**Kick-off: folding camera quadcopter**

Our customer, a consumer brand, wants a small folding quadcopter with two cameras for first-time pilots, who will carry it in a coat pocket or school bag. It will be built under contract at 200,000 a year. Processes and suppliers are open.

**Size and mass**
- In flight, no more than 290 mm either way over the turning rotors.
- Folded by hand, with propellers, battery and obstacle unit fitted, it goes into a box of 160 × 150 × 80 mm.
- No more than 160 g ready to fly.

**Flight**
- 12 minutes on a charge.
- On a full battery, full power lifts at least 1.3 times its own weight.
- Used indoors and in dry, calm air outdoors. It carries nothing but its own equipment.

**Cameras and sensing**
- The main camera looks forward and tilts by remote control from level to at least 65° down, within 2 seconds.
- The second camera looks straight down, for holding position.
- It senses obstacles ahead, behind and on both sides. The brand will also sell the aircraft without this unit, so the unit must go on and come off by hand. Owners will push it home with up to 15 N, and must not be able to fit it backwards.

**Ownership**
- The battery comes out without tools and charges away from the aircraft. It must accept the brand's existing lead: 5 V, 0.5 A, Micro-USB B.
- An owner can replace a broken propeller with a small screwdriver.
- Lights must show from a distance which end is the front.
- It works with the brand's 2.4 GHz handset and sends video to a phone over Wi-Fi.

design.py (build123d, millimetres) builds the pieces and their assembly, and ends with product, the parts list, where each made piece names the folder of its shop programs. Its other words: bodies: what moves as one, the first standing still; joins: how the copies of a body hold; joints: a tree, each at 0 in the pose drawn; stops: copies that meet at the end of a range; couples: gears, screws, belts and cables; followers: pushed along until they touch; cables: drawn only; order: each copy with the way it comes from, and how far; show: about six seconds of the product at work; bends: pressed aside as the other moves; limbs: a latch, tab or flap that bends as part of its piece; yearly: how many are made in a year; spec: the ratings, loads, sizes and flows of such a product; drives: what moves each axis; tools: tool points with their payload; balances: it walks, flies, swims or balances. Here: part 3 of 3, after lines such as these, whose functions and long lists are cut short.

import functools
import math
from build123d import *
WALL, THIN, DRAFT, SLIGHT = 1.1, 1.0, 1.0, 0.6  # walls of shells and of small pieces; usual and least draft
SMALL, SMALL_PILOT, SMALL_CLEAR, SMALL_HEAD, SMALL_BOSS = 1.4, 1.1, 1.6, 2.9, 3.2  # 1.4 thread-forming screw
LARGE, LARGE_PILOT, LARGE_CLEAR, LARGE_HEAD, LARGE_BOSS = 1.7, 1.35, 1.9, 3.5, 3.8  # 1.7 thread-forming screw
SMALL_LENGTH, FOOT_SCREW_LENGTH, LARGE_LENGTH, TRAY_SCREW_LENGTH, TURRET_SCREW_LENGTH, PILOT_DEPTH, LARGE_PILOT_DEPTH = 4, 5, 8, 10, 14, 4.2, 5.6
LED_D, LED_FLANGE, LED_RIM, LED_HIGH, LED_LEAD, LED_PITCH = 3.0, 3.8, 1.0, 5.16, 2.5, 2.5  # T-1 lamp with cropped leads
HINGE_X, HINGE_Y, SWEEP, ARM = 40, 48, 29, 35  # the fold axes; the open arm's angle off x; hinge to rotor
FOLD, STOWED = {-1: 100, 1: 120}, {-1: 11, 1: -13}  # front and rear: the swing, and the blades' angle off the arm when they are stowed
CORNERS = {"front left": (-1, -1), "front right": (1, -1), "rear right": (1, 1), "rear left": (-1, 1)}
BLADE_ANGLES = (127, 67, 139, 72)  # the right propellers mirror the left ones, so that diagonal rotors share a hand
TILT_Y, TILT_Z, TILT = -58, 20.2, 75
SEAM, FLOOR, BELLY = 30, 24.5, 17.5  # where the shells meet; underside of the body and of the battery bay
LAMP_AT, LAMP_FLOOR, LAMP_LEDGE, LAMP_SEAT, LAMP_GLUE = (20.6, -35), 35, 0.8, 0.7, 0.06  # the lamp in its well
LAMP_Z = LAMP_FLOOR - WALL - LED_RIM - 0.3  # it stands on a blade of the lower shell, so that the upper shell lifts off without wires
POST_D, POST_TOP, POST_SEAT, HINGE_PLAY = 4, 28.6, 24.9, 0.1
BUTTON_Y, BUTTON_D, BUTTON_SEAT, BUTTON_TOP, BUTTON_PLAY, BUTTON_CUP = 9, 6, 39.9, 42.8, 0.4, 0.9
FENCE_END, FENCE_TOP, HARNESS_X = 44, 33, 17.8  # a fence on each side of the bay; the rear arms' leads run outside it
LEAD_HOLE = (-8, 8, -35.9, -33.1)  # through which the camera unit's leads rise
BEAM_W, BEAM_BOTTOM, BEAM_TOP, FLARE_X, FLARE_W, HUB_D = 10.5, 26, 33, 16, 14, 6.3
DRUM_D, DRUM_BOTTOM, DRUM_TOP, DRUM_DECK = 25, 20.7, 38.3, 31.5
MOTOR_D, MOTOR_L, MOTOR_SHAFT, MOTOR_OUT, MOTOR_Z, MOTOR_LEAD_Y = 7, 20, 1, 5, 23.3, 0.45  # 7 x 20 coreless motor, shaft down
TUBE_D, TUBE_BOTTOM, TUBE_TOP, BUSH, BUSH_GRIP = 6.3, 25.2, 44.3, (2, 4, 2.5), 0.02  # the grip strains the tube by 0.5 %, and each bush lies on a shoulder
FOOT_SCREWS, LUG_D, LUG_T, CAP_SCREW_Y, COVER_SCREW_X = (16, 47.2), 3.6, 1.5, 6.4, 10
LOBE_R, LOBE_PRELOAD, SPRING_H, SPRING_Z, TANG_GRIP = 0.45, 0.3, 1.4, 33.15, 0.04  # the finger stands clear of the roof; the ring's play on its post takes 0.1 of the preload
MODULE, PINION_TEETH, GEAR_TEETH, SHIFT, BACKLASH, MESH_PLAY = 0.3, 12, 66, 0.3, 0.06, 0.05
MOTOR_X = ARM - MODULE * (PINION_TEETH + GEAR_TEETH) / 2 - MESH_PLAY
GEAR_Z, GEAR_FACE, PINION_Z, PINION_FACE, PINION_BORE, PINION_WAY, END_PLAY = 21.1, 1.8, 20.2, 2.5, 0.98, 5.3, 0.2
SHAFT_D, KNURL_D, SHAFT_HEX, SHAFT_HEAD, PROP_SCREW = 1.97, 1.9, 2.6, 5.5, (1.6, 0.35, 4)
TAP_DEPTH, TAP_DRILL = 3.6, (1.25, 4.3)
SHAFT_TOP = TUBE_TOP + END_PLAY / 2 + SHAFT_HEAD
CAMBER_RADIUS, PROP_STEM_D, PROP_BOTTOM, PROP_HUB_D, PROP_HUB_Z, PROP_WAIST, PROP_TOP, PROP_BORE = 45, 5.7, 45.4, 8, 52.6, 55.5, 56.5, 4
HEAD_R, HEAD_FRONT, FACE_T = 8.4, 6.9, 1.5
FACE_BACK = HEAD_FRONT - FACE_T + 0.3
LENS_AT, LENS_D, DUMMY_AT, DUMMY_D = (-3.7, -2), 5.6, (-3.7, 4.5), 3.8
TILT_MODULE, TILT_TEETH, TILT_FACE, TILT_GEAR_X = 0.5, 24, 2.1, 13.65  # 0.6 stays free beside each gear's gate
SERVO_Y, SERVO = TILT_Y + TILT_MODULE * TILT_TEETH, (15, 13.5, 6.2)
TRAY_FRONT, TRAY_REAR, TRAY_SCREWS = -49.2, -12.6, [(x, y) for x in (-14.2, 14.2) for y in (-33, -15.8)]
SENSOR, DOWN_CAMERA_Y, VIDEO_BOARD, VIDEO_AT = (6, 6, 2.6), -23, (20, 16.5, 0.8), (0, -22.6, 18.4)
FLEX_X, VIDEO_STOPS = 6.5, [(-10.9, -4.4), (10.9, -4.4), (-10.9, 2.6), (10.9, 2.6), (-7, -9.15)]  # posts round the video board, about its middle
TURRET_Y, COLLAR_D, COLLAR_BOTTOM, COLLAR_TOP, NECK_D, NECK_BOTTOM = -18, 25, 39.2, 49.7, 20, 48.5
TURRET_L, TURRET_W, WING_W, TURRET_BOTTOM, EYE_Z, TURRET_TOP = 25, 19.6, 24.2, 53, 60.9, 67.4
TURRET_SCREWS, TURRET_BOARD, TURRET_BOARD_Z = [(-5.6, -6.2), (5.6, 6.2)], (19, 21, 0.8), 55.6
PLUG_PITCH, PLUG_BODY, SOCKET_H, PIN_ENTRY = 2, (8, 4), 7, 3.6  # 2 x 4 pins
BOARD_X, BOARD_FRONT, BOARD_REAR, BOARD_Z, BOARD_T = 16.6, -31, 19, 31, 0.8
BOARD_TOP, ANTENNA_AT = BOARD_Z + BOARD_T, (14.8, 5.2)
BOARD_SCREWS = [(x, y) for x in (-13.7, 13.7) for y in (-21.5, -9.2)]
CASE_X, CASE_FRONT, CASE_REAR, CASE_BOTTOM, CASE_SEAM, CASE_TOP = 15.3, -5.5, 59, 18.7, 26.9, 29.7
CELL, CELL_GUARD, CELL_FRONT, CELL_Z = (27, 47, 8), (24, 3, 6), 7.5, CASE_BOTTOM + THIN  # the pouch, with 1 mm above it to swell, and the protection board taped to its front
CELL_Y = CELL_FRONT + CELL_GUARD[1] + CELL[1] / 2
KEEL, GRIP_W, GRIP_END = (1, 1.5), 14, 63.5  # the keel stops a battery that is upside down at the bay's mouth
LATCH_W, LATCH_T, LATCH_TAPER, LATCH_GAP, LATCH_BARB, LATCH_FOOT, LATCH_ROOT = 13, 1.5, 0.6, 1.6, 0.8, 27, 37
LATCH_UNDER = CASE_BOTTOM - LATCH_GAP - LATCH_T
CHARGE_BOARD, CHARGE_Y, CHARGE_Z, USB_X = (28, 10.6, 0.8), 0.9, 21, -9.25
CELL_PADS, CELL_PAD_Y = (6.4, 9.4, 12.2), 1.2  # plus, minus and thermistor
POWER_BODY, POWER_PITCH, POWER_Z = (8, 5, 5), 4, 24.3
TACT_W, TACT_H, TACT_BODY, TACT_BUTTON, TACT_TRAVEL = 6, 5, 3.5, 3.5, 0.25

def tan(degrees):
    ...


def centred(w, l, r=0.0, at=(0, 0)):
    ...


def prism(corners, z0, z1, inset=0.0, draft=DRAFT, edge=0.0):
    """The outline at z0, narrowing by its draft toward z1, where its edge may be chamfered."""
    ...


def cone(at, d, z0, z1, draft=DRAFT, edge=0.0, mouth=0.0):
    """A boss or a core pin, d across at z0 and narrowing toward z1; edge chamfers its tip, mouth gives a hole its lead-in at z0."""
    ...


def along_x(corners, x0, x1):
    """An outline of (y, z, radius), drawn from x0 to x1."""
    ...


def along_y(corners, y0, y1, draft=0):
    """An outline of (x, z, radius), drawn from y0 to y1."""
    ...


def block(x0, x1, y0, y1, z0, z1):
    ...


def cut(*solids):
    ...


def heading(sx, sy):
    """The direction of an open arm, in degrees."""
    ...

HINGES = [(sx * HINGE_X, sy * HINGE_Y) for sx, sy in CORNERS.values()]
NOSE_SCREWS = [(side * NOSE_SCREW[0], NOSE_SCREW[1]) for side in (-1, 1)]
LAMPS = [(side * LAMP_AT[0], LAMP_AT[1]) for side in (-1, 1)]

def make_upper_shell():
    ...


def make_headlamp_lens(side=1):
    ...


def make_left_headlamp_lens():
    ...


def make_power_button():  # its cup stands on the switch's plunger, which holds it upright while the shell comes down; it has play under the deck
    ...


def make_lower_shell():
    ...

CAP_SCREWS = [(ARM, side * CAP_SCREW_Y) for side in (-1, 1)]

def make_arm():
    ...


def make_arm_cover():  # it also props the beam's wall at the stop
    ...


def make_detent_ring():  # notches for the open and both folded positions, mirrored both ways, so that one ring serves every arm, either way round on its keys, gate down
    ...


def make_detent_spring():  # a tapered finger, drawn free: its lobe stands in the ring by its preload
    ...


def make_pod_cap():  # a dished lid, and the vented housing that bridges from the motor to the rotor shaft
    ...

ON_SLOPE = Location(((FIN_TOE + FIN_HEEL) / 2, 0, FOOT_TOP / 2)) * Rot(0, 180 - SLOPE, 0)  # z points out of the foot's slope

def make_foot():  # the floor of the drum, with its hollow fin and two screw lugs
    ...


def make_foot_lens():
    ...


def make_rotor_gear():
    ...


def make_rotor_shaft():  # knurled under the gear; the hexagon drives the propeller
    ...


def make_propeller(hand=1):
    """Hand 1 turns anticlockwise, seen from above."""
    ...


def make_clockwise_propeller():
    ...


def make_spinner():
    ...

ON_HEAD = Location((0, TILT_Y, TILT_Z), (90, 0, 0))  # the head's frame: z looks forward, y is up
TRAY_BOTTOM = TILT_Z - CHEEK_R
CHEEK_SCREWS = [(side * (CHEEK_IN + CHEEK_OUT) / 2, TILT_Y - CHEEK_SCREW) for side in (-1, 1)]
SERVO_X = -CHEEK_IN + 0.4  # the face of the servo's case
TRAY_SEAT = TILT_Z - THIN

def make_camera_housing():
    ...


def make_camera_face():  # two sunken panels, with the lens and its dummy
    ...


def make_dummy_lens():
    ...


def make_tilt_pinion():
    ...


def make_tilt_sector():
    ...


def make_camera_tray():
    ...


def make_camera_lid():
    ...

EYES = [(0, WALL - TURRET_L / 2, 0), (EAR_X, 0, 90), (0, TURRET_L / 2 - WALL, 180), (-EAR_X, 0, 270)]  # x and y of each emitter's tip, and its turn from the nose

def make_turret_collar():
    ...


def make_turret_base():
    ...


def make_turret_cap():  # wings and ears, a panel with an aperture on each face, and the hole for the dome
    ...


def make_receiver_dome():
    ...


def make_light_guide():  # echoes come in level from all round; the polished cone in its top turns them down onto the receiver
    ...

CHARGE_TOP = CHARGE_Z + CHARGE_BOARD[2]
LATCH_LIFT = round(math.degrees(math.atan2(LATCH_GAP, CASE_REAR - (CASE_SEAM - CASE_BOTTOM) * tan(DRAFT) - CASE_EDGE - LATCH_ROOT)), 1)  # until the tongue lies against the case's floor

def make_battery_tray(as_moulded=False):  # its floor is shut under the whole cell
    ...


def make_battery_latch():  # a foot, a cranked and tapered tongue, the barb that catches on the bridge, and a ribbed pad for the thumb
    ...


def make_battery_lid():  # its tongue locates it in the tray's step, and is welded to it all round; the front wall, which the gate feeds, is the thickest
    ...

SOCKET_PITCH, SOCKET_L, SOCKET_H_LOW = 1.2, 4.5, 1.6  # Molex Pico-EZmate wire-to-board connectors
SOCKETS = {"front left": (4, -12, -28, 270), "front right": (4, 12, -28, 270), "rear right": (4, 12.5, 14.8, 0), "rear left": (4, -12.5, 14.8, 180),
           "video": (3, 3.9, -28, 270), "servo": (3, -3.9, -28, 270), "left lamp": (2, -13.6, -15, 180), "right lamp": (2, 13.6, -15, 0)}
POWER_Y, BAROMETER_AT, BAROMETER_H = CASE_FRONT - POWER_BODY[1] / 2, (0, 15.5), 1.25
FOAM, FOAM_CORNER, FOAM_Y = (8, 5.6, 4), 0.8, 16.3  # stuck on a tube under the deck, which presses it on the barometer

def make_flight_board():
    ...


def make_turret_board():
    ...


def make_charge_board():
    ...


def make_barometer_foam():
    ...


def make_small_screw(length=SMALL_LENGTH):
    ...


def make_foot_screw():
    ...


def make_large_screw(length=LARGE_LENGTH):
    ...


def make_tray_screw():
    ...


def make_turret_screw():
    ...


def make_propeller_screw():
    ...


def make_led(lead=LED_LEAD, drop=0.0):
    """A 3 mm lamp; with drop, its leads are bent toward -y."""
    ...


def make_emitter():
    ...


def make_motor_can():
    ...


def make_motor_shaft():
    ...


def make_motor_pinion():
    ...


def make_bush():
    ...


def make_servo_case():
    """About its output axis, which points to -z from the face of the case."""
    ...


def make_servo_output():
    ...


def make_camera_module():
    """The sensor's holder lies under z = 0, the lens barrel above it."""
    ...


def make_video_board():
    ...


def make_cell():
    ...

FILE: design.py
def make_power_plug():
    """Two blades in a housing that hangs under the flight board; z = 0 is the blades' height."""
    w, l, _ = POWER_BODY
    with BuildPart() as plug:
        add(block(-w / 2, w / 2, -l / 2, l / 2, -2, BOARD_Z - POWER_Z))
        blade = [(l / 2, -1.25, 0), (l / 2 + 3.2, -1.25, 0), (l / 2 + 4, -0.6, 0), (l / 2 + 4, 0.6, 0), (l / 2 + 3.2, 1.25, 0), (l / 2, 1.25, 0)]
        add([along_x(blade, x - 0.25, x + 0.25) for x in (-POWER_PITCH / 2, POWER_PITCH / 2)])
    return plug.part


def make_power_socket():
    """Each slot has a funnel that catches a blade 0.6 off its place, and leaves it 0.45 of play in height."""
    w, l, h = POWER_BODY
    with BuildPart() as socket:
        add(block(-w / 2, w / 2, -l / 2, l / 2, 0, h))
        for x in (-POWER_PITCH / 2, POWER_PITCH / 2):
            cut(along_y(centred(0.56, 3.4, at=(x, h / 2)), -l / 2, l / 2 - 0.6), along_y(centred(1.7, 4.5, at=(x, h / 2)), -l / 2, 0.9 - l / 2, draft=35))
    return socket.part


PINS = [((k - 1.5) * PLUG_PITCH, side * PLUG_PITCH / 2) for k in range(4) for side in (-1, 1)]


def make_turret_plug():
    """A stacking header that hangs under the turret's board."""
    with BuildPart() as plug:
        add([prism(centred(*PLUG_BODY), z, z - 2, draft=0) for z in (0, COLLAR_BOTTOM + 2.2 - TURRET_BOARD_Z)])
        add([prism(centred(0.5, 0.5, at=at), -1, BOARD_TOP + SOCKET_H - PIN_ENTRY - TURRET_BOARD_Z, draft=0) for at in PINS])
    return plug.part


def make_turret_socket():
    with BuildPart() as socket:
        add(prism(centred(*PLUG_BODY), 0, SOCKET_H, draft=0))
        cut(*(prism(centred(0.7, 0.7, at=at), SOCKET_H, SOCKET_H - 4, draft=0) for at in PINS))
        cut(*(prism(centred(1.6, 1.6, at=at), SOCKET_H, SOCKET_H - 0.7, draft=35) for at in PINS))  # funnels
    return socket.part


def wire_socket(poles):
    """An open-topped header; its plug drops in, and the wires leave to +y."""
    half = poles * SOCKET_PITCH / 2
    with BuildPart() as socket:
        add(block(-half - 0.9, half + 0.9, -SOCKET_L / 2, SOCKET_L / 2, 0, SOCKET_H_LOW - 0.2))
        cut(block(-half - 0.25, half + 0.25, 0.6 - SOCKET_L / 2, SOCKET_L, 0.3, 2), block(-half - 1, 0, -0.5, 0.5, 0.7, 2))
    return socket.part


def wire_plug(poles):
    half = poles * SOCKET_PITCH / 2
    with BuildPart() as plug:
        add([block(-half - 0.23, half + 0.23, 0.62 - SOCKET_L / 2, SOCKET_L / 2, 0.3, SOCKET_H_LOW), block(-half - 0.8, 0, -0.48, 0.48, 0.72, SOCKET_H_LOW)])  # with its key
    return plug.part


def make_switch_body():
    with BuildPart() as body:
        Box(TACT_W, TACT_W, TACT_BODY, align=(Align.CENTER, Align.CENTER, Align.MIN))
        add([block(-4.5, 4.5, y - 0.35, y + 0.35, 0, 0.3) for y in (-2.25, 2.25)])
        cut(cone((0, 0), TACT_BUTTON + 0.1, TACT_BODY, TACT_BODY - 0.8 - TACT_TRAVEL, 0))
    return body.part


def make_switch_plunger():
    with BuildPart() as plunger:
        add(cone((0, 0), TACT_BUTTON, TACT_BODY - 0.8, TACT_H, 0, edge=0.15))
    return plunger.part


# ---------------------------------------------------------------- Assembly
UP = Rot(180, 0, 0)  # a screw that is driven upward
ON_ARM = [Pos(sx * HINGE_X, sy * HINGE_Y) * Rot(0, 0, heading(sx, sy)) for sx, sy in CORNERS.values()]
FOLD_WAY = [-sx * sy for sx, sy in CORNERS.values()]  # 1: it folds anticlockwise
turned_over = lambda over, thickness: Pos(0, 0, thickness) * Rot(180, 0, 0) if over else Location()
ON_SPRING = [arm * Pos(0, 0, SPRING_Z) * turned_over(way < 0, SPRING_H) for arm, way in zip(ON_ARM, FOLD_WAY)]
ON_ROTOR = [Pos((arm * Pos(ARM, 0)).position) * Rot(0, 0, angle) for arm, angle in zip(ON_ARM, BLADE_ANGLES)]
ON_LENS = [arm * ON_SLOPE for arm in ON_ARM]
FOOT_LED = Pos(0, 0, -LED_HIGH - 0.1) * Rot(0, 0, 90)
ON_TURRET = Pos(0, TURRET_Y)
ACROSS = Location(Plane.YZ)
ON_SERVO = Pos(SERVO_X, SERVO_Y, TILT_Z) * ACROSS
HALF_TOOTH = Rot(0, 0, 180 / TILT_TEETH)
ON_EYE = [ON_TURRET * Pos(x, y, EYE_Z) * Rot(0, 0, turn) * Rot(90, 0, 0) * Pos(0, 0, -LED_HIGH - 0.2) for x, y, turn in EYES]
ON_SOCKET = {name: Pos(x, y, BOARD_TOP) * Rot(0, 0, way - 90) for name, (_, x, y, way) in SOCKETS.items()}
sockets_of = lambda poles: [ON_SOCKET[name] for name, socket in SOCKETS.items() if socket[0] == poles]

if __name__ == "__main__":
    arm, cover, ring, cap, foot, lens, led = make_arm(), make_arm_cover(), make_detent_ring(), make_pod_cap(), make_foot(), make_foot_lens(), make_led()
    can, motor_shaft, pinion, gear, shaft, bush = make_motor_can(), make_motor_shaft(), make_motor_pinion(), make_rotor_gear(), make_rotor_shaft(), make_bush()
    anticlockwise, clockwise, spinner, module, emitter = make_propeller(), make_clockwise_propeller(), make_spinner(), make_camera_module(), make_emitter()
    small, large, tray_screw, long_screw, prop_screw = make_small_screw(), make_large_screw(), make_tray_screw(), make_turret_screw(), make_propeller_screw()
    spring, foot_screw = make_detent_spring(), make_foot_screw()
    socket, plug = ({poles: make(poles) for poles in (2, 3, 4)} for make in (wire_socket, wire_plug))
    assembly = Compound(children=[
        Location() * make_lower_shell(),  # Lower shell-1
        Location() * make_upper_shell(),  # Upper shell-1
        Location() * make_left_headlamp_lens(),  # Left headlamp lens-1
        Location() * make_headlamp_lens(),  # Right headlamp lens-1
        *[Pos(*at, LAMP_Z) * led for at in LAMPS],  # White LED
        Pos(0, BUTTON_Y) * make_power_button(),  # Power button-1
        *[Pos(*at, POST_SEAT + (at in NOSE_SCREWS)) * UP * large for at in HINGES + NOSE_SCREWS],  # Shell screw
        *[place * arm for place in ON_ARM],  # Arm
        *[place * cover for place in ON_ARM],  # Arm cover

        *[place * Pos(0, 0, BEAM_TOP) * ring for place in ON_ARM],  # Detent ring
        *[place * spring for place in ON_SPRING],  # Detent spring
        *[place * cap for place in ON_ARM],  # Pod cap
        *[place * foot for place in ON_ARM],  # Foot
        *[place * lens for place in ON_LENS[:2]],  # Red foot lens
        *[place * lens for place in ON_LENS[2:]],  # Blue foot lens
        *[place * FOOT_LED * led for place in ON_LENS[:2]],  # Red LED
        *[place * FOOT_LED * led for place in ON_LENS[2:]],  # Blue LED
        *[place * Pos(*at, DRUM_DECK - THIN) * UP * small for place in ON_ARM for at in CAP_SCREWS],  # Cap screw
        *[place * Pos(x, 0, DRUM_BOTTOM - LUG_T) * UP * foot_screw for place in ON_ARM for x in FOOT_SCREWS],  # Foot screw
        *[place * Pos(COVER_SCREW_X, 0, BEAM_BOTTOM + 1.2) * UP * small for place in ON_ARM],  # Cover screw
        *[place * Pos(ARM, 0, z) * bush for place in ON_ARM for z in (TUBE_BOTTOM, TUBE_TOP - BUSH[2])],  # Bush
        *[place * Pos(MOTOR_X, 0, MOTOR_Z) * can for place in ON_ARM],  # Motor
        *[place * Pos(MOTOR_X, 0, MOTOR_Z) * motor_shaft for place in ON_ARM],  # Motor shaft
        *[place * Pos(MOTOR_X, 0, PINION_Z) * Rot(0, 0, 180 / PINION_TEETH) * pinion for place in ON_ARM],  # Motor pinion
        *[place * Pos(ARM, 0, GEAR_Z) * Rot(0, 0, 180) * gear for place in ON_ARM],  # Rotor gear
        *[place * shaft for place in ON_ROTOR],  # Rotor shaft
        *[place * clockwise for place in ON_ROTOR[0::2]],  # Clockwise propeller
        *[place * anticlockwise for place in ON_ROTOR[1::2]],  # Anticlockwise propeller
        *[place * Pos(0, 0, SHAFT_TOP + WALL) * prop_screw for place in ON_ROTOR],  # Propeller screw
        *[place * Pos(0, 0, PROP_TOP) * spinner for place in ON_ROTOR],  # Spinner
        Pos(0, 0, BOARD_Z) * make_flight_board(),  # Flight board-1
        *[Pos(*at, BOARD_TOP) * small for at in BOARD_SCREWS],  # Board screw
        Pos(0, FOAM_Y, BOARD_TOP + BAROMETER_H) * make_barometer_foam(),  # Barometer foam-1
        Pos(0, BUTTON_Y, BOARD_TOP) * make_switch_body(),  # Power switch-1
        Pos(0, BUTTON_Y, BOARD_TOP) * make_switch_plunger(),  # Switch plunger-1
        Pos(0, POWER_Y, POWER_Z) * make_power_plug(),  # Battery plug-1
        Pos(0, TURRET_Y, BOARD_TOP) * make_turret_socket(),  # Turret socket-1
        *[place * socket[4] for place in sockets_of(4)],  # Arm socket
        *[place * plug[4] for place in sockets_of(4)],  # Arm plug
        *[place * socket[3] for place in sockets_of(3)],  # Camera socket
        *[place * plug[3] for place in sockets_of(3)],  # Camera plug
        *[place * socket[2] for place in sockets_of(2)],  # Lamp socket
        *[place * plug[2] for place in sockets_of(2)],  # Lamp plug
        Location() * make_camera_tray(),  # Camera tray-1
        Location() * make_camera_lid(),  # Camera lid-1
        ON_HEAD * make_camera_housing(),  # Camera housing-1
        ON_HEAD * make_camera_face(),  # Camera face-1
        ON_HEAD * Pos(*DUMMY_AT, FACE_BACK + FACE_T - 0.4) * make_dummy_lens(),  # Dummy lens-1
        ON_HEAD * Pos(*LENS_AT, FACE_BACK) * module,  # Front camera-1
        Pos(0, DOWN_CAMERA_Y, TRAY_BOTTOM + 1.3) * UP * module,  # Downward camera-1
        Pos(*VIDEO_AT) * make_video_board(),  # Video board-1
        ON_SERVO * make_servo_case(),  # Tilt servo-1
        ON_SERVO * HALF_TOOTH * make_servo_output(),  # Servo output-1
        Pos(-TILT_GEAR_X - TILT_FACE, SERVO_Y, TILT_Z) * ACROSS * HALF_TOOTH * make_tilt_pinion(),  # Tilt pinion-1
        Pos(-TILT_GEAR_X - TILT_FACE, TILT_Y, TILT_Z) * ACROSS * make_tilt_sector(),  # Tilt sector-1
        *[Pos(*at, TILT_Z + THIN) * small for at in CHEEK_SCREWS],  # Cheek screw
        *[Pos(*at, TRAY_SEAT) * UP * tray_screw for at in TRAY_SCREWS],  # Tray screw
        ON_TURRET * make_turret_collar(),  # Turret collar-1
        ON_TURRET * make_turret_base(),  # Turret base-1
        ON_TURRET * make_turret_cap(),  # Turret cap-1
        ON_TURRET * Pos(0, 0, TURRET_TOP - WALL) * make_receiver_dome(),  # Receiver dome-1
        ON_TURRET * make_light_guide(),  # Light guide-1
        ON_TURRET * Pos(0, 0, TURRET_BOARD_Z) * make_turret_board(),  # Turret board-1
        ON_TURRET * Pos(0, 0, TURRET_BOARD_Z) * make_turret_plug(),  # Turret plug-1
        *[place * emitter for place in ON_EYE],  # Infrared LED
        *[ON_TURRET * Pos(*at, NECK_BOTTOM - WALL) * UP * long_screw for at in TURRET_SCREWS],  # Turret screw
        Location() * make_battery_tray(),  # Battery tray-1
        Location() * make_battery_lid(),  # Battery lid-1
        Location() * make_battery_latch(),  # Battery latch-1
        Pos(0, CELL_Y, CELL_Z) * make_cell(),  # Cell-1
        Pos(0, CHARGE_Y, CHARGE_Z) * make_charge_board(),  # Charge board-1
        Pos(0, CASE_FRONT + POWER_BODY[1] / 2 + 0.3, CHARGE_TOP) * make_power_socket(),  # Battery socket-1
    ])

GREY, BLACK = "#5a5a5c plastic", "#202022 plastic"
made = lambda folder, material="ABS", finish=GREY, **more: {"folder": folder, "material": material, "finish": finish, **more}
bought = lambda name, material, finish, grams: {"bought": name, "material": material, "finish": finish, "grams": grams}
tapping = lambda d, length: {"bought": f"TAPPING {d}x{length}", "finish": "blackened steel"}
lamp = lambda colour, finish: bought(f"LED 3 mm {colour}, 20 mA, leads cropped", "epoxy", finish, 0.08)
header = lambda poles, finish, grams: bought(f"Molex Pico-EZmate connector, {poles} poles, 1.2 mm pitch, 2 A", "PA66", finish, grams)
MOTOR_NAME, SERVO_NAME = "coreless motor 7 x 20, shaft 1, 3.7 V, 65000 rpm, 0.53 ohm, 1.8 A, with long 28 AWG leads", "sub-micro servo 1.7 g, 3.7 V, plastic gears, 0.015 N m"
SWITCH_NAME = "tactile switch 6 x 6 x 5, surface mount, 1.6 N"
PIECES = {
    "Lower shell": made("lower_shell"), "Upper shell": made("upper_shell"), "Power button": made("power_button"),
    "Left headlamp lens": made("left_headlamp_lens", "PC", "#2c2c30 plastic"), "Right headlamp lens": made("headlamp_lens", "PC", "#2c2c30 plastic"),
    "Arm": made("arm"), "Arm cover": made("arm_cover"), "Pod cap": made("pod_cap"), "Foot": made("foot"),
    "Detent ring": made("detent_ring", "PA6", "white plastic"), "Detent spring": made("detent_spring", "acetal (POM)", "white plastic", flexible=True),
    "Red foot lens": made("foot_lens", "PC", "#e03a3a plastic"), "Blue foot lens": made("foot_lens", "PC", "#2fb4e0 plastic"),
    "Rotor gear": made("rotor_gear", "acetal (POM)", "white plastic"),
    "Rotor shaft": made("rotor_shaft", "cold-heading steel C10C", "nickel", threads=[{"male": False, "d": PROP_SCREW[0], "pitch": PROP_SCREW[1], "from": [0, 0, SHAFT_TOP], "to": [0, 0, SHAFT_TOP - TAP_DEPTH]}]),
    "Clockwise propeller": made("clockwise_propeller", "PP"), "Anticlockwise propeller": made("propeller", "PP"), "Spinner": made("spinner", finish="chrome"),
    "Camera tray": made("camera_tray"), "Camera lid": made("camera_lid"), "Camera housing": made("camera_housing"),
    "Camera face": made("camera_face", finish="#a9abae plastic"), "Dummy lens": made("dummy_lens", "PC", "#77809c plastic"),
    "Tilt pinion": made("tilt_pinion", "PA6", "white plastic"), "Tilt sector": made("tilt_sector", "acetal (POM)", "white plastic"),
    "Turret collar": made("turret_collar"), "Turret base": made("turret_base"), "Turret cap": made("turret_cap"), "Receiver dome": made("receiver_dome", "PC", "#38383b plastic"),
    "Light guide": made("light_guide", "PC", "clear"),
    "Battery tray": made("battery_tray", set=True), "Battery lid": made("battery_lid"), "Battery latch": made("battery_latch"), "Barometer foam": made("barometer_foam", "foam", "black foam"),
    "Flight board": made("flight_board", "FR4", "green"), "Turret board": made("turret_board", "FR4", "green"), "Charge board": made("charge_board", "FR4", "green"),
    "Motor": bought(MOTOR_NAME, "steel, nickel plated", "nickel", 3.31), "Motor shaft": bought(MOTOR_NAME, "stainless steel", "steel", 0.18),
    "Motor pinion": bought("brass motor pinion, module 0.3, 12 teeth, bore 0.98 for a 1 mm shaft", "brass", "brass", 0.24),
    "Bush": bought("sintered bronze bush 2 x 4 x 2.5", "sintered bronze SINT-A50, oil-soaked", "bronze", 0.15),
    "Tilt servo": bought(SERVO_NAME, "PA6", BLACK, 1.6), "Servo output": bought(SERVO_NAME, "acetal", "white plastic", 0.1),
    "Front camera": bought("camera module 1280 x 720, 110 deg lens, on a flex, 2.8 V 0.1 W", "glass and LCP", "#2b3350 plastic", 0.3),
    "Downward camera": bought("camera module 640 x 480 for optical flow, on a flex, 2.8 V 0.06 W", "glass and LCP", "#2b3350 plastic", 0.3),
    "Video board": bought("Wi-Fi video module 2.4 GHz for two cameras, 3.7 V 0.8 W", "FR4", BLACK, 1.6),
    "Cell": bought("lithium polymer pouch cell 802747, 3.7 V, 1100 mAh, 10 C, with 10 A protection board and thermistor, 50 long over all", "foil pouch, lithium polymer", "silver foil", 20.5),
    "Battery plug": bought("battery connector, 2 blades, 4 mm pitch, 10 A, board plug", "PA66 and tinned brass", BLACK, 0.5),
    "Battery socket": bought("battery connector, 2 blades, 4 mm pitch, 10 A, board socket", "PA66 and tinned bronze", BLACK, 0.35),
    "Turret plug": bought("board-to-board connector, 8 poles, 2 mm pitch, 1 A, stacking plug", "PA66", BLACK, 0.45),
    "Turret socket": bought("board-to-board connector, 8 poles, 2 mm pitch, 1 A, socket 7 mm high", "PA66", BLACK, 0.3),
    "Arm socket": header(4, BLACK, 0.05), "Arm plug": header(4, "white plastic", 0.05), "Camera socket": header(3, BLACK, 0.04), "Camera plug": header(3, "white plastic", 0.04),
    "Lamp socket": header(2, BLACK, 0.03), "Lamp plug": header(2, "white plastic", 0.03),
    "Power switch": bought(SWITCH_NAME, "pa6", BLACK, 0.25), "Switch plunger": bought(SWITCH_NAME, "pom", "grey plastic", 0.034),
    "White LED": lamp("white", "clear"), "Red LED": lamp("red", "red plastic"), "Blue LED": lamp("blue", "blue plastic"),
    "Infrared LED": bought("LED 3 mm, 940 nm, 1.3 V, 40 mA pulsed, 0.01 W, leads bent", "epoxy", "#101018 plastic", 0.09),
    "Shell screw": tapping(LARGE, LARGE_LENGTH), "Tray screw": tapping(LARGE, TRAY_SCREW_LENGTH), "Turret screw": tapping(LARGE, TURRET_SCREW_LENGTH),
    **{f"{place} screw": tapping(SMALL, SMALL_LENGTH) for place in ("Cap", "Cover", "Board", "Cheek")}, "Foot screw": tapping(SMALL, FOOT_SCREW_LENGTH),
    "Propeller screw": {"bought": "ISO7045 M1.6x4 with thread-locking patch"},  # it only holds the propeller down; the hexagon carries the torque
}

# ---- Bodies, joins and joints
PLACES = list(enumerate(CORNERS, 1))
X, Y, Z = [1, 0, 0], [0, 1, 0], [0, 0, 1]
LEFT, FRONT, DOWN = [-1, 0, 0], [0, -1, 0], [0, 0, -1]
listed = lambda vector: [round(v, 3) for v in vector]
copies = lambda name, count: [f"{name}-{k}" for k in range(1, count + 1)]
pair = lambda name, k: [f"{name}-{2 * k - 1}", f"{name}-{2 * k}"]
coloured = lambda name, k: f"Red {name}-{k}" if k <= 2 else f"Blue {name}-{k - 2}"
propeller = lambda k: f"{'Clockwise' if k % 2 else 'Anticlockwise'} propeller-{(k + 1) // 2}"
on_arm = lambda k, *point: (ON_ARM[k - 1] * Pos(*point)).position
SPIN = {f"{place} rotor": -1 if k % 2 else 1 for k, place in PLACES}
STOW = {f"{place} rotor": (heading(*CORNERS[place]) + CORNERS[place][0] * STOWED[CORNERS[place][1]] - BLADE_ANGLES[k - 1]) % 180 for k, place in PLACES}
FOLDED = {f"{place} fold": FOLD[sy] for place, (_, sy) in CORNERS.items()}
only = lambda values, end: {name: value for name, value in values.items() if name.startswith(end)}

bodies = {"frame": ["Lower shell-1"], "button": ["Power button-1"], "plunger": ["Switch plunger-1"], "servo output": ["Servo output-1", "Tilt pinion-1"],
          "battery": ["Battery tray-1", "Battery lid-1", "Battery latch-1", "Cell-1", "Charge board-1", "Battery socket-1"],
          "camera": ["Camera housing-1", "Camera face-1", "Dummy lens-1", "Front camera-1", "Tilt sector-1"]}
joins = [["Turret collar-1", "Upper shell-1", "snap"], ["Tilt pinion-1", "Servo output-1", "press"], ["Tilt sector-1", "Camera housing-1", "press"],
         ["Battery lid-1", "Battery tray-1", "weld"], ["Battery tray-1", "Battery latch-1", "stake"], ["Light guide-1", "Receiver dome-1", "glue"]]
for base, kind, held in (
        ("Upper shell-1", "glue", ["Left headlamp lens-1", "Right headlamp lens-1", "Barometer foam-1"]), ("Upper shell-1", "press", copies("Detent spring", 4)),
        ("Lower shell-1", "glue", copies("White LED", 2)),
        ("Camera face-1", "glue", ["Camera housing-1", "Dummy lens-1", "Front camera-1"]),
        ("Camera tray-1", "glue", ["Downward camera-1", "Video board-1", "Tilt servo-1"]),
        ("Battery tray-1", "glue", ["Cell-1", "Charge board-1"]), ("Turret cap-1", "glue", ["Receiver dome-1"]),
        ("Flight board-1", "solder", ["Power switch-1", "Battery plug-1", "Turret socket-1", *copies("Arm socket", 4), *copies("Camera socket", 2), *copies("Lamp socket", 2)]),
        ("Turret board-1", "solder", ["Turret plug-1", *copies("Infrared LED", 4)]), ("Charge board-1", "solder", ["Battery socket-1"])):
    joins += [[copy, base, kind] for copy in held]
joints = [{"name": "camera tilt", "type": "hinge", "on": "frame", "moves": "camera", "at": [0, TILT_Y, TILT_Z], "axis": X, "range": [0, TILT]},
          {"name": "servo", "type": "hinge", "on": "frame", "moves": "servo output", "at": [SERVO_X, SERVO_Y, TILT_Z], "axis": X},
          {"name": "power", "type": "slide", "on": "frame", "moves": "button", "at": [0, BUTTON_Y, BUTTON_SEAT], "axis": DOWN, "range": [-BUTTON_PLAY, TACT_TRAVEL], "holds_by": "hand"},
          {"name": "switch", "type": "slide", "on": "frame", "moves": "plunger", "at": [0, BUTTON_Y, BOARD_TOP + TACT_BODY], "axis": DOWN, "range": [0, TACT_TRAVEL],
           "holds_by": ["Power switch-1", "Switch plunger-1"]},
          {"name": "battery", "type": "slide", "on": "frame", "moves": "battery", "at": [0, CELL_Y, CASE_SEAM], "axis": Y, "range": [0, 65], "comes_out": True,
           "after": {"battery latch": LATCH_LIFT}}]
limbs = [{"name": "battery latch", "of": "Battery latch-1", "box": [[-LATCH_W / 2 - 0.5, LATCH_ROOT, LATCH_UNDER - 1], [LATCH_W / 2 + 0.5, GRIP_END + 0.5, CASE_BOTTOM - LATCH_GAP + LATCH_TAPER + 0.1]],
          "at": [0, LATCH_ROOT, LATCH_UNDER + LATCH_T / 2], "axis": X, "range": [0, LATCH_LIFT]}]
stops = [{"joint": "power", "at": -BUTTON_PLAY, "between": ["Power button-1", "Upper shell-1"]}, {"joint": "switch", "at": TACT_TRAVEL, "between": ["Switch plunger-1", "Power switch-1"]},
         {"joint": "battery", "at": 0, "between": ["Battery tray-1", "Lower shell-1"]}, {"joint": "battery latch", "at": LATCH_LIFT, "between": ["battery latch", "Battery tray-1"]}]
couples = [{"follows": "servo", "drive": "camera tilt", "ratio": -1, "between": ["Tilt pinion-1", "Tilt sector-1"]}]
drives = [{"joint": "camera tilt", "by": ["Tilt servo-1", "Servo output-1"], "rated": 0.008, "peak": 0.014, "speed": 60}]
for k, place in PLACES:
    front = CORNERS[place][1] < 0
    bodies[f"{place} arm"] = [*(f"{name}-{k}" for name in ("Arm", "Arm cover", "Detent ring", "Pod cap", "Foot", "Cover screw", "Motor")), coloured("foot lens", k), coloured("LED", k),
                              *pair("Cap screw", k), *pair("Foot screw", k), *pair("Bush", k)]
    bodies[f"{place} rotor"] = [propeller(k), *(f"{name}-{k}" for name in ("Rotor shaft", "Rotor gear", "Propeller screw", "Spinner"))]
    bodies[f"{place} motor"] = [f"Motor shaft-{k}", f"Motor pinion-{k}"]
    joins += [*([copy, f"Arm-{k}", "press"] for copy in (*pair("Bush", k), f"Motor-{k}")), [f"Motor pinion-{k}", f"Motor shaft-{k}", "press"], [f"Rotor gear-{k}", f"Rotor shaft-{k}", "press"],
              [f"Spinner-{k}", propeller(k), "press"], [coloured("foot lens", k), f"Foot-{k}", "glue"], [coloured("LED", k), coloured("foot lens", k), "glue"]]
    joints += [{"name": f"{place} fold", "type": "hinge", "on": "frame", "moves": f"{place} arm", "at": listed(on_arm(k, 0, 0, POST_TOP)), "axis": [0, 0, FOLD_WAY[k - 1]],
                "range": [0, FOLDED[f"{place} fold"]], "after": {**STOW, **(only(FOLDED, "rear") if front else {})}, "holds_by": [f"Detent spring-{k}", f"Detent ring-{k}"], "lifted": True},
               {"name": f"{place} rotor", "type": "hinge", "on": f"{place} arm", "moves": f"{place} rotor", "at": listed(on_arm(k, ARM, 0, TUBE_TOP)), "axis": Z},
               {"name": f"{place} motor", "type": "hinge", "on": f"{place} arm", "moves": f"{place} motor", "at": listed(on_arm(k, MOTOR_X, 0, MOTOR_Z)), "axis": Z}]
    stops += [{"joint": f"{place} fold", "at": end, "between": [f"Arm-{k}", "Upper shell-1"]} for end in (0, FOLDED[f"{place} fold"])]
    couples.append({"follows": f"{place} motor", "drive": f"{place} rotor", "ratio": -GEAR_TEETH / PINION_TEETH, "between": [f"Motor pinion-{k}", f"Rotor gear-{k}"]})
    # It hovers at 6,450 rpm, 3.2 mN m and 1.3 A, for 12 minutes. Peak is at the controller's limit of 2 A: 7,900 rpm and 0.51 N, the four 1.5 times the weight.
    # With 0.05 ohm in the supply and 0.07 in each arm's leads and shunt, that is 1.4 times at half charge (3.85 V) and 1.3 times at 3.7 V.
    drives.append({"joint": f"{place} rotor", "by": [f"Motor-{k}", f"Motor shaft-{k}"], "rated": 0.0042, "peak": 0.0048, "speed": 47400})

# ---- Cables
WIRE, MOTOR_WIRE, CELL_WIRE, FLEX = 0.6, 0.65, 1.2, 0.2  # 30, 28 and 22 AWG
MOTOR_LIMIT = 2  # amperes
PLUG_Z, LAMP_PAST = BOARD_TOP + 0.95, 18
# The loop in a front and in a rear root, which pays out what folding winds round the knuckle: behind the hinge, toward the open stop, and up
SLACK_LOOP = {-1: [(8, 2, 0), (11.5, 2, 0), (11.5, -6, 0), (16, -6, 0.9), (16, 1, 1.9)], 1: [(8, 2, 0), (20, 3, 0), (20, -1.5, 0), (15.5, -1.5, 0), (15.5, -6, 0)]}


def run(body, corners, d=WIRE):
    """A lead that runs straight from corner to corner, and bends round each."""
    points = [Vector(*corner) for corner in corners]
    ways = [(b - a).normalized() for a, b in zip(points, points[1:])]
    marks = [(points[0], ways[0])]
    for point, a, b in zip(points[1:], ways, ways[1:]):
        half = a.get_angle(b) / 2
        r = max(3.2 * d, 0.7 * d / tan(half))
        marks += [(point - a * r * tan(half), a), (point + (b - a).normalized() * r * (math.hypot(1, tan(half)) - 1), (a + b).normalized()), (point + b * r * tan(half), b)]
    return [[body, listed(point), listed(way)] for point, way in marks + [(points[-1], ways[-1])]]


def cable(colour, *runs, d=WIRE):
    return {"d": d, "finish": f"{colour} plastic", "through": [mark for one in runs for mark in one]}


def pole(socket, n, out=0.0, z=PLUG_Z):
    """The nth wire of a plug, so far out from its mouth."""
    x, y, _ = (ON_SOCKET[socket] * Pos((n - (SOCKETS[socket][0] - 1) / 2) * SOCKET_PITCH, SOCKET_L / 2 + out)).position
    return x, y, z


def arm_cable(k, place, n, colour):
    """Wires 0 and 1 come up from the foot's lamp, 2 and 3 down from the motor. They lie one above the other, pass the hub on its closed side and have a loop of slack in the root."""
    (sx, sy), side = CORNERS[place], -FOLD_WAY[k - 1]
    z, own, hub = BEAM_BOTTOM + 2.3 + 0.7 * n, side * (-1) ** n, HUB_D / 2 + 0.52
    slot_x, lamp = MOTOR_X - MOTOR_D / 2 - 0.4, (ON_SLOPE * FOOT_LED * Pos(0, 0, -LED_LEAD)).position
    start = ([(lamp.X, own * LED_PITCH / 2, lamp.Z), (lamp.X - 2.6, own * LED_PITCH / 2, lamp.Z + 2),
              *((slot_x + x, own * MOTOR_LEAD_Y, h) for x, h in ((1.3, 14.8), (1.3, 18.1), (0, 20.8)))] if n < 2
             else [(slot_x, own * MOTOR_LEAD_Y, MOTOR_Z + MOTOR_L - 1.5)])
    along = [(slot_x, own * MOTOR_LEAD_Y), (16.7, side * 2.5), (13.6, side * 3.1), (5, side * 3.3), (1.5, side * hub), (-1.4, side * hub), (-2.6, side * 2.6)]
    pin = (0, 3, 2, 1)[n]  # one pin-out for all arms: the lamp on the outer poles, the motor's red or white wire on plus
    loop = [on_arm(k, -x, side * y, z + rise) for x, y, rise in SLACK_LOOP[sy]]
    if sy < 0:
        in_root = loop + [(sx * 20, -41, z + 2.4), pole(place, pin, 8, z + 2.4), pole(place, pin, 2.5), pole(place, pin)]
    else:  # outside the fence, so that no lead crosses the battery's way
        in_root = loop + [(sx * HARNESS_X, 29, z), (sx * HARNESS_X, pole(place, pin)[1], PLUG_Z), pole(place, pin)]
    d = WIRE if n < 2 else MOTOR_WIRE
    return cable(colour, run(f"{place} arm", [on_arm(k, *p) for p in start + [(*p, z) for p in along]], d), run("frame", in_root, d), d=d)


def headlamp_cable(socket, side, n, colour):
    out = (n - 0.5) * side  # the outer wire of the bend goes to the outer lead
    x, y, _ = pole(socket, n, 3 - 1.4 * out)
    lamp = (side * (LAMP_AT[0] - out * LED_PITCH), LAMP_AT[1], LAMP_Z - LED_LEAD)
    low, inboard = lamp[2] - 1.6, side * (LAMP_PAST - 0.7 * out)
    return cable(colour, run("frame", [pole(socket, n), (x, y, PLUG_Z), (inboard, -22.5, low + 0.8), (inboard, -28.8, low), (lamp[0], lamp[1] + 2.8, low), lamp]))


def camera_cable(socket, n, colour):
    x, hole_y, board = pole(socket, n)[0], LEAD_HOLE[3] - 0.6, VIDEO_AT[2] + VIDEO_BOARD[2]
    end = ([(x, hole_y, TILT_Z - 1.5), (x, SERVO_Y + SERVO[1] - SERVO[2] / 2 - 0.3, TILT_Z - 1.5)] if socket == "servo"
           else [(x, hole_y, FLOOR - 1.6), (x - 2.6, hole_y + 1.4, board + 0.3), (x - 2.6, hole_y + 4.2, board + 0.3)])
    return cable(colour, run("frame", [pole(socket, n), (x, hole_y, PLUG_Z), *end]))


front_sensor = (ON_HEAD * Pos(LENS_AT[0] + SENSOR[0] / 2, LENS_AT[1], FACE_BACK - SENSOR[2] + 0.2)).position
cables = [arm_cable(k, place, n, colour) for k, place in PLACES for n, colour in enumerate(("yellow", "green", *(("red", "blue") if k % 2 else ("white", "black"))))]
cables += [headlamp_cable(socket, side, n, colour) for socket, side in (("left lamp", -1), ("right lamp", 1)) for n, colour in enumerate(("red", "black"))]
cables += [camera_cable(socket, n, colour) for socket in ("video", "servo") for n, colour in enumerate(("black", "red", "yellow"))]
cables += [cable(colour, run("battery", [(min(x, CELL_GUARD[0] / 2 - 0.5), CELL_FRONT, CHARGE_TOP + 4.3), (x, CELL_PAD_Y, CHARGE_TOP + 4.3), (x, CELL_PAD_Y, CHARGE_TOP)], d), d=d)
           for x, colour, d in zip(CELL_PADS, ("red", "black", "white"), (CELL_WIRE, CELL_WIRE, WIRE))]
# The front camera's flex bends at the tilt axis, and has a loop of slack beside the servo
flex_loop = [(TRAY_FRONT - 1, TILT_Z), (TRAY_FRONT + 3, TILT_Z), (TRAY_FRONT + 4.5, TILT_Z - 5), (TRAY_FRONT + 8, TILT_Z - 5), (TRAY_FRONT + 9.5, VIDEO_AT[2] + 1.3), (VIDEO_AT[1] - 8, VIDEO_AT[2] + 1.3)]
cables += [cable("amber", run("camera", [front_sensor, (FLEX_X, front_sensor.Y, front_sensor.Z), (FLEX_X, TILT_Y, TILT_Z)], FLEX), run("frame", [(FLEX_X, *p) for p in flex_loop], FLEX), d=FLEX),
           cable("amber", run("frame", [(0, DOWN_CAMERA_Y + SENSOR[1] / 2 + out, z) for out, z in ((0, 16.1), (0.7, 16.1), (1.6, 17.9), (2.4, 17.9))], FLEX), d=FLEX)]
# The two antennas are quarter-wave wires with a free end
cables += [cable("white", run("frame", [(*ANTENNA_AT, BOARD_TOP), (*ANTENNA_AT, BOARD_TOP + 2.6), (5, 11, BOARD_TOP + 3.4), (5, 29, BOARD_TOP + 3.4)])),
           cable("grey", run("frame", [(-9, VIDEO_AT[1] - 6, VIDEO_AT[2] + 1.1), (-9, -31.9, VIDEO_AT[2] + 3.4), (9.5, -31.9, VIDEO_AT[2] + 3.4), (9.5, -21.5, VIDEO_AT[2] + 3.4)]))]

# ---- Order of assembly
put = lambda what, way=None, travel=20: {"put": [what] if isinstance(what, str) else what, **({"from": way, "travel": travel} if way else {})}
group = lambda name, *steps: {"group": name, "steps": list(steps)}


def arm_steps(k):
    out_of_slope = listed((ON_LENS[k - 1] * Pos(0, 0, 1)).position - ON_LENS[k - 1].position)
    return [group(f"motor {k}", put([f"Motor-{k}", f"Motor shaft-{k}"]), put(f"Motor pinion-{k}", DOWN)),
            group(f"lamp {k}", put(coloured("foot lens", k)), put(coloured("LED", k), [-v for v in out_of_slope])),
            group(f"foot {k}", put(f"Foot-{k}"), put(f"@lamp {k}", out_of_slope)),
            group(f"arm {k}", put(f"Arm-{k}"), put(pair("Bush", k)[0], DOWN), put(pair("Bush", k)[1], Z), put(f"@motor {k}", Z, 35), put(f"Pod cap-{k}", Z), put(pair("Cap screw", k), DOWN),
                  put(f"Rotor shaft-{k}", Z, 35), put(f"Rotor gear-{k}", DOWN), put(f"Arm cover-{k}", DOWN), put(f"Cover screw-{k}", DOWN), put(f"@foot {k}", DOWN), put(pair("Foot screw", k), DOWN, 30))]


order = [
    *(step for k, _ in PLACES for step in arm_steps(k)),
    group("flight board", put("Flight board-1"), put(["Power switch-1", "Switch plunger-1"], Z), put("Battery plug-1", DOWN),
          put(["Turret socket-1", *copies("Arm socket", 4), *copies("Camera socket", 2), *copies("Lamp socket", 2)], Z)),
    group("upper shell", put("Upper shell-1"), put(["Left headlamp lens-1", "Right headlamp lens-1"], Z), put([*copies("Detent spring", 4), "Barometer foam-1"], DOWN, 25)),
    group("camera face", put("Camera face-1"), put("Dummy lens-1", FRONT), put("Front camera-1", Y)),
    group("camera head", put("Camera housing-1"), put("@camera face", FRONT), put("Tilt sector-1", LEFT)),
    group("servo", put(["Tilt servo-1", "Servo output-1"]), put("Tilt pinion-1", LEFT)),
    group("tilt", put("@camera head"), put("@servo", Y)),
    group("camera unit", put("Camera tray-1"), put("Downward camera-1", Z), put("Video board-1", Z), put("@tilt", Z),
          put("Camera lid-1", Z), put(copies("Cheek screw", 2), Z)),
    group("turret board", put("Turret board-1"), put("Turret plug-1", DOWN), put(copies("Infrared LED", 4), Z)),
    group("dome", put("Receiver dome-1"), put("Light guide-1", DOWN)),
    group("turret cap", put("Turret cap-1"), put("@dome", DOWN, 25)),
    group("turret", put("Turret base-1"), put("@turret board", Z, 30), put("@turret cap", Z), put("Turret collar-1", DOWN, 25), put(copies("Turret screw", 2), DOWN, 30)),
    group("charge board", put("Charge board-1"), put("Battery socket-1", Z)),
    group("battery", put("Battery tray-1"), put("Battery latch-1", DOWN), put(["Cell-1", "@charge board"], Z), put("Battery lid-1", Z)),
    put("Lower shell-1"), put("@camera unit", DOWN, 30), put(copies("Tray screw", 4), DOWN, 30), put(copies("White LED", 2), Z),
    put([f"@arm {k}" for k, _ in PLACES], Z, 35), put(copies("Detent ring", 4), Z), put("@flight board", Z), put(copies("Board screw", 4), Z),
    put([*copies("Arm plug", 4), *copies("Camera plug", 2), *copies("Lamp plug", 2)], Z), put("Power button-1", Z), put("@upper shell", Z, 35), put(copies("Shell screw", 6), DOWN, 35),
    put([propeller(k) for k, _ in PLACES], Z), put(copies("Propeller screw", 4), Z), put(copies("Spinner", 4), Z), put("@turret", Z, 30), put("@battery", Y, 70)]

spun = lambda turns: {name: STOW[name] + way * 360 * turns for name, way in SPIN.items()}
product = {
    "name": "Folding quadcopter",
    "yearly": 200000,
    "pieces": PIECES,
    "bodies": bodies,
    "joins": joins,
    "joints": joints,
    "stops": stops,
    "couples": couples,
    "limbs": limbs,
    "followers": [{"joint": "switch", "between": ["Switch plunger-1", "Power button-1"], "toward": -1}],
    "bends": [[f"Detent spring-{k}", f"Detent ring-{k}"] for k, _ in PLACES],
    "drives": drives,
    "tools": [{"on": "Front camera-1", "at": listed((ON_HEAD * Pos(*LENS_AT, FACE_BACK + FACE_T)).position), "payload_kg": 0}],
    "balances": True,
    # VBAT, 3.7 V, 4.5 A in hover and 8.5 A at most: the protected cell, by two 22 AWG leads to the charge board and by the blade connector to the flight board.
    #   Four motors, 1.3 A each in hover: a low-side MOSFET with a flyback diode, a gate pull-down, a 20 milliohm shunt and its amplifier each, and a 28 AWG pair through each arm.
    #   The controller reads each shunt in every pulse and holds its motor to 2 A, the rating of the plug, at the start and in a stall too.
    #   Video board, 0.25 A, and tilt servo, 0.2 A: supply, ground and signal each, through the belly. Each camera has a flex to the video board.
    #   Four foot lamps and two headlamps, 10 mA each: a resistor each, one switch, a pair of wires each. Four infrared emitters, 40 mA in turn: by the turret's plug.
    # +3V0, 3.0 V, 60 mA: a regulator on the flight board, for controller, gyro, barometer, radio, current amplifiers and infrared receiver.
    # The controller cuts the motors on the stop command, the power button, a lost signal, or a stall: 2 A at under half duty for 0.3 s.
    "cables": cables,
    "order": order,
    "show": [{"move": {"power": TACT_TRAVEL}, "seconds": 0.2}, {"move": {"power": 0}, "light": True, "seconds": 0.2},
             {"move": {**spun(3), "camera tilt": TILT}, "seconds": 1.5, "steady": True}, {"move": {**spun(6), "camera tilt": 0}, "seconds": 1.5, "steady": True},
             {"move": only(FOLDED, "rear"), "seconds": 0.8}, {"move": only(FOLDED, "front"), "seconds": 0.8},
             {"move": dict.fromkeys(only(FOLDED, "front"), 0), "seconds": 0.6}, {"move": dict.fromkeys(only(FOLDED, "rear"), 0), "seconds": 0.6}],
    "spec": {"grams": 122, "volts": 3.7, "watts": 16, "run_hours": 0.2,
             "loads": [*({"on": f"Rotor shaft-{k}", "newtons": 0.6, "way": Z} for k, _ in PLACES), {"on": "Turret socket-1", "newtons": 15, "way": DOWN}]},  # full thrust, and the turret pushed home
}
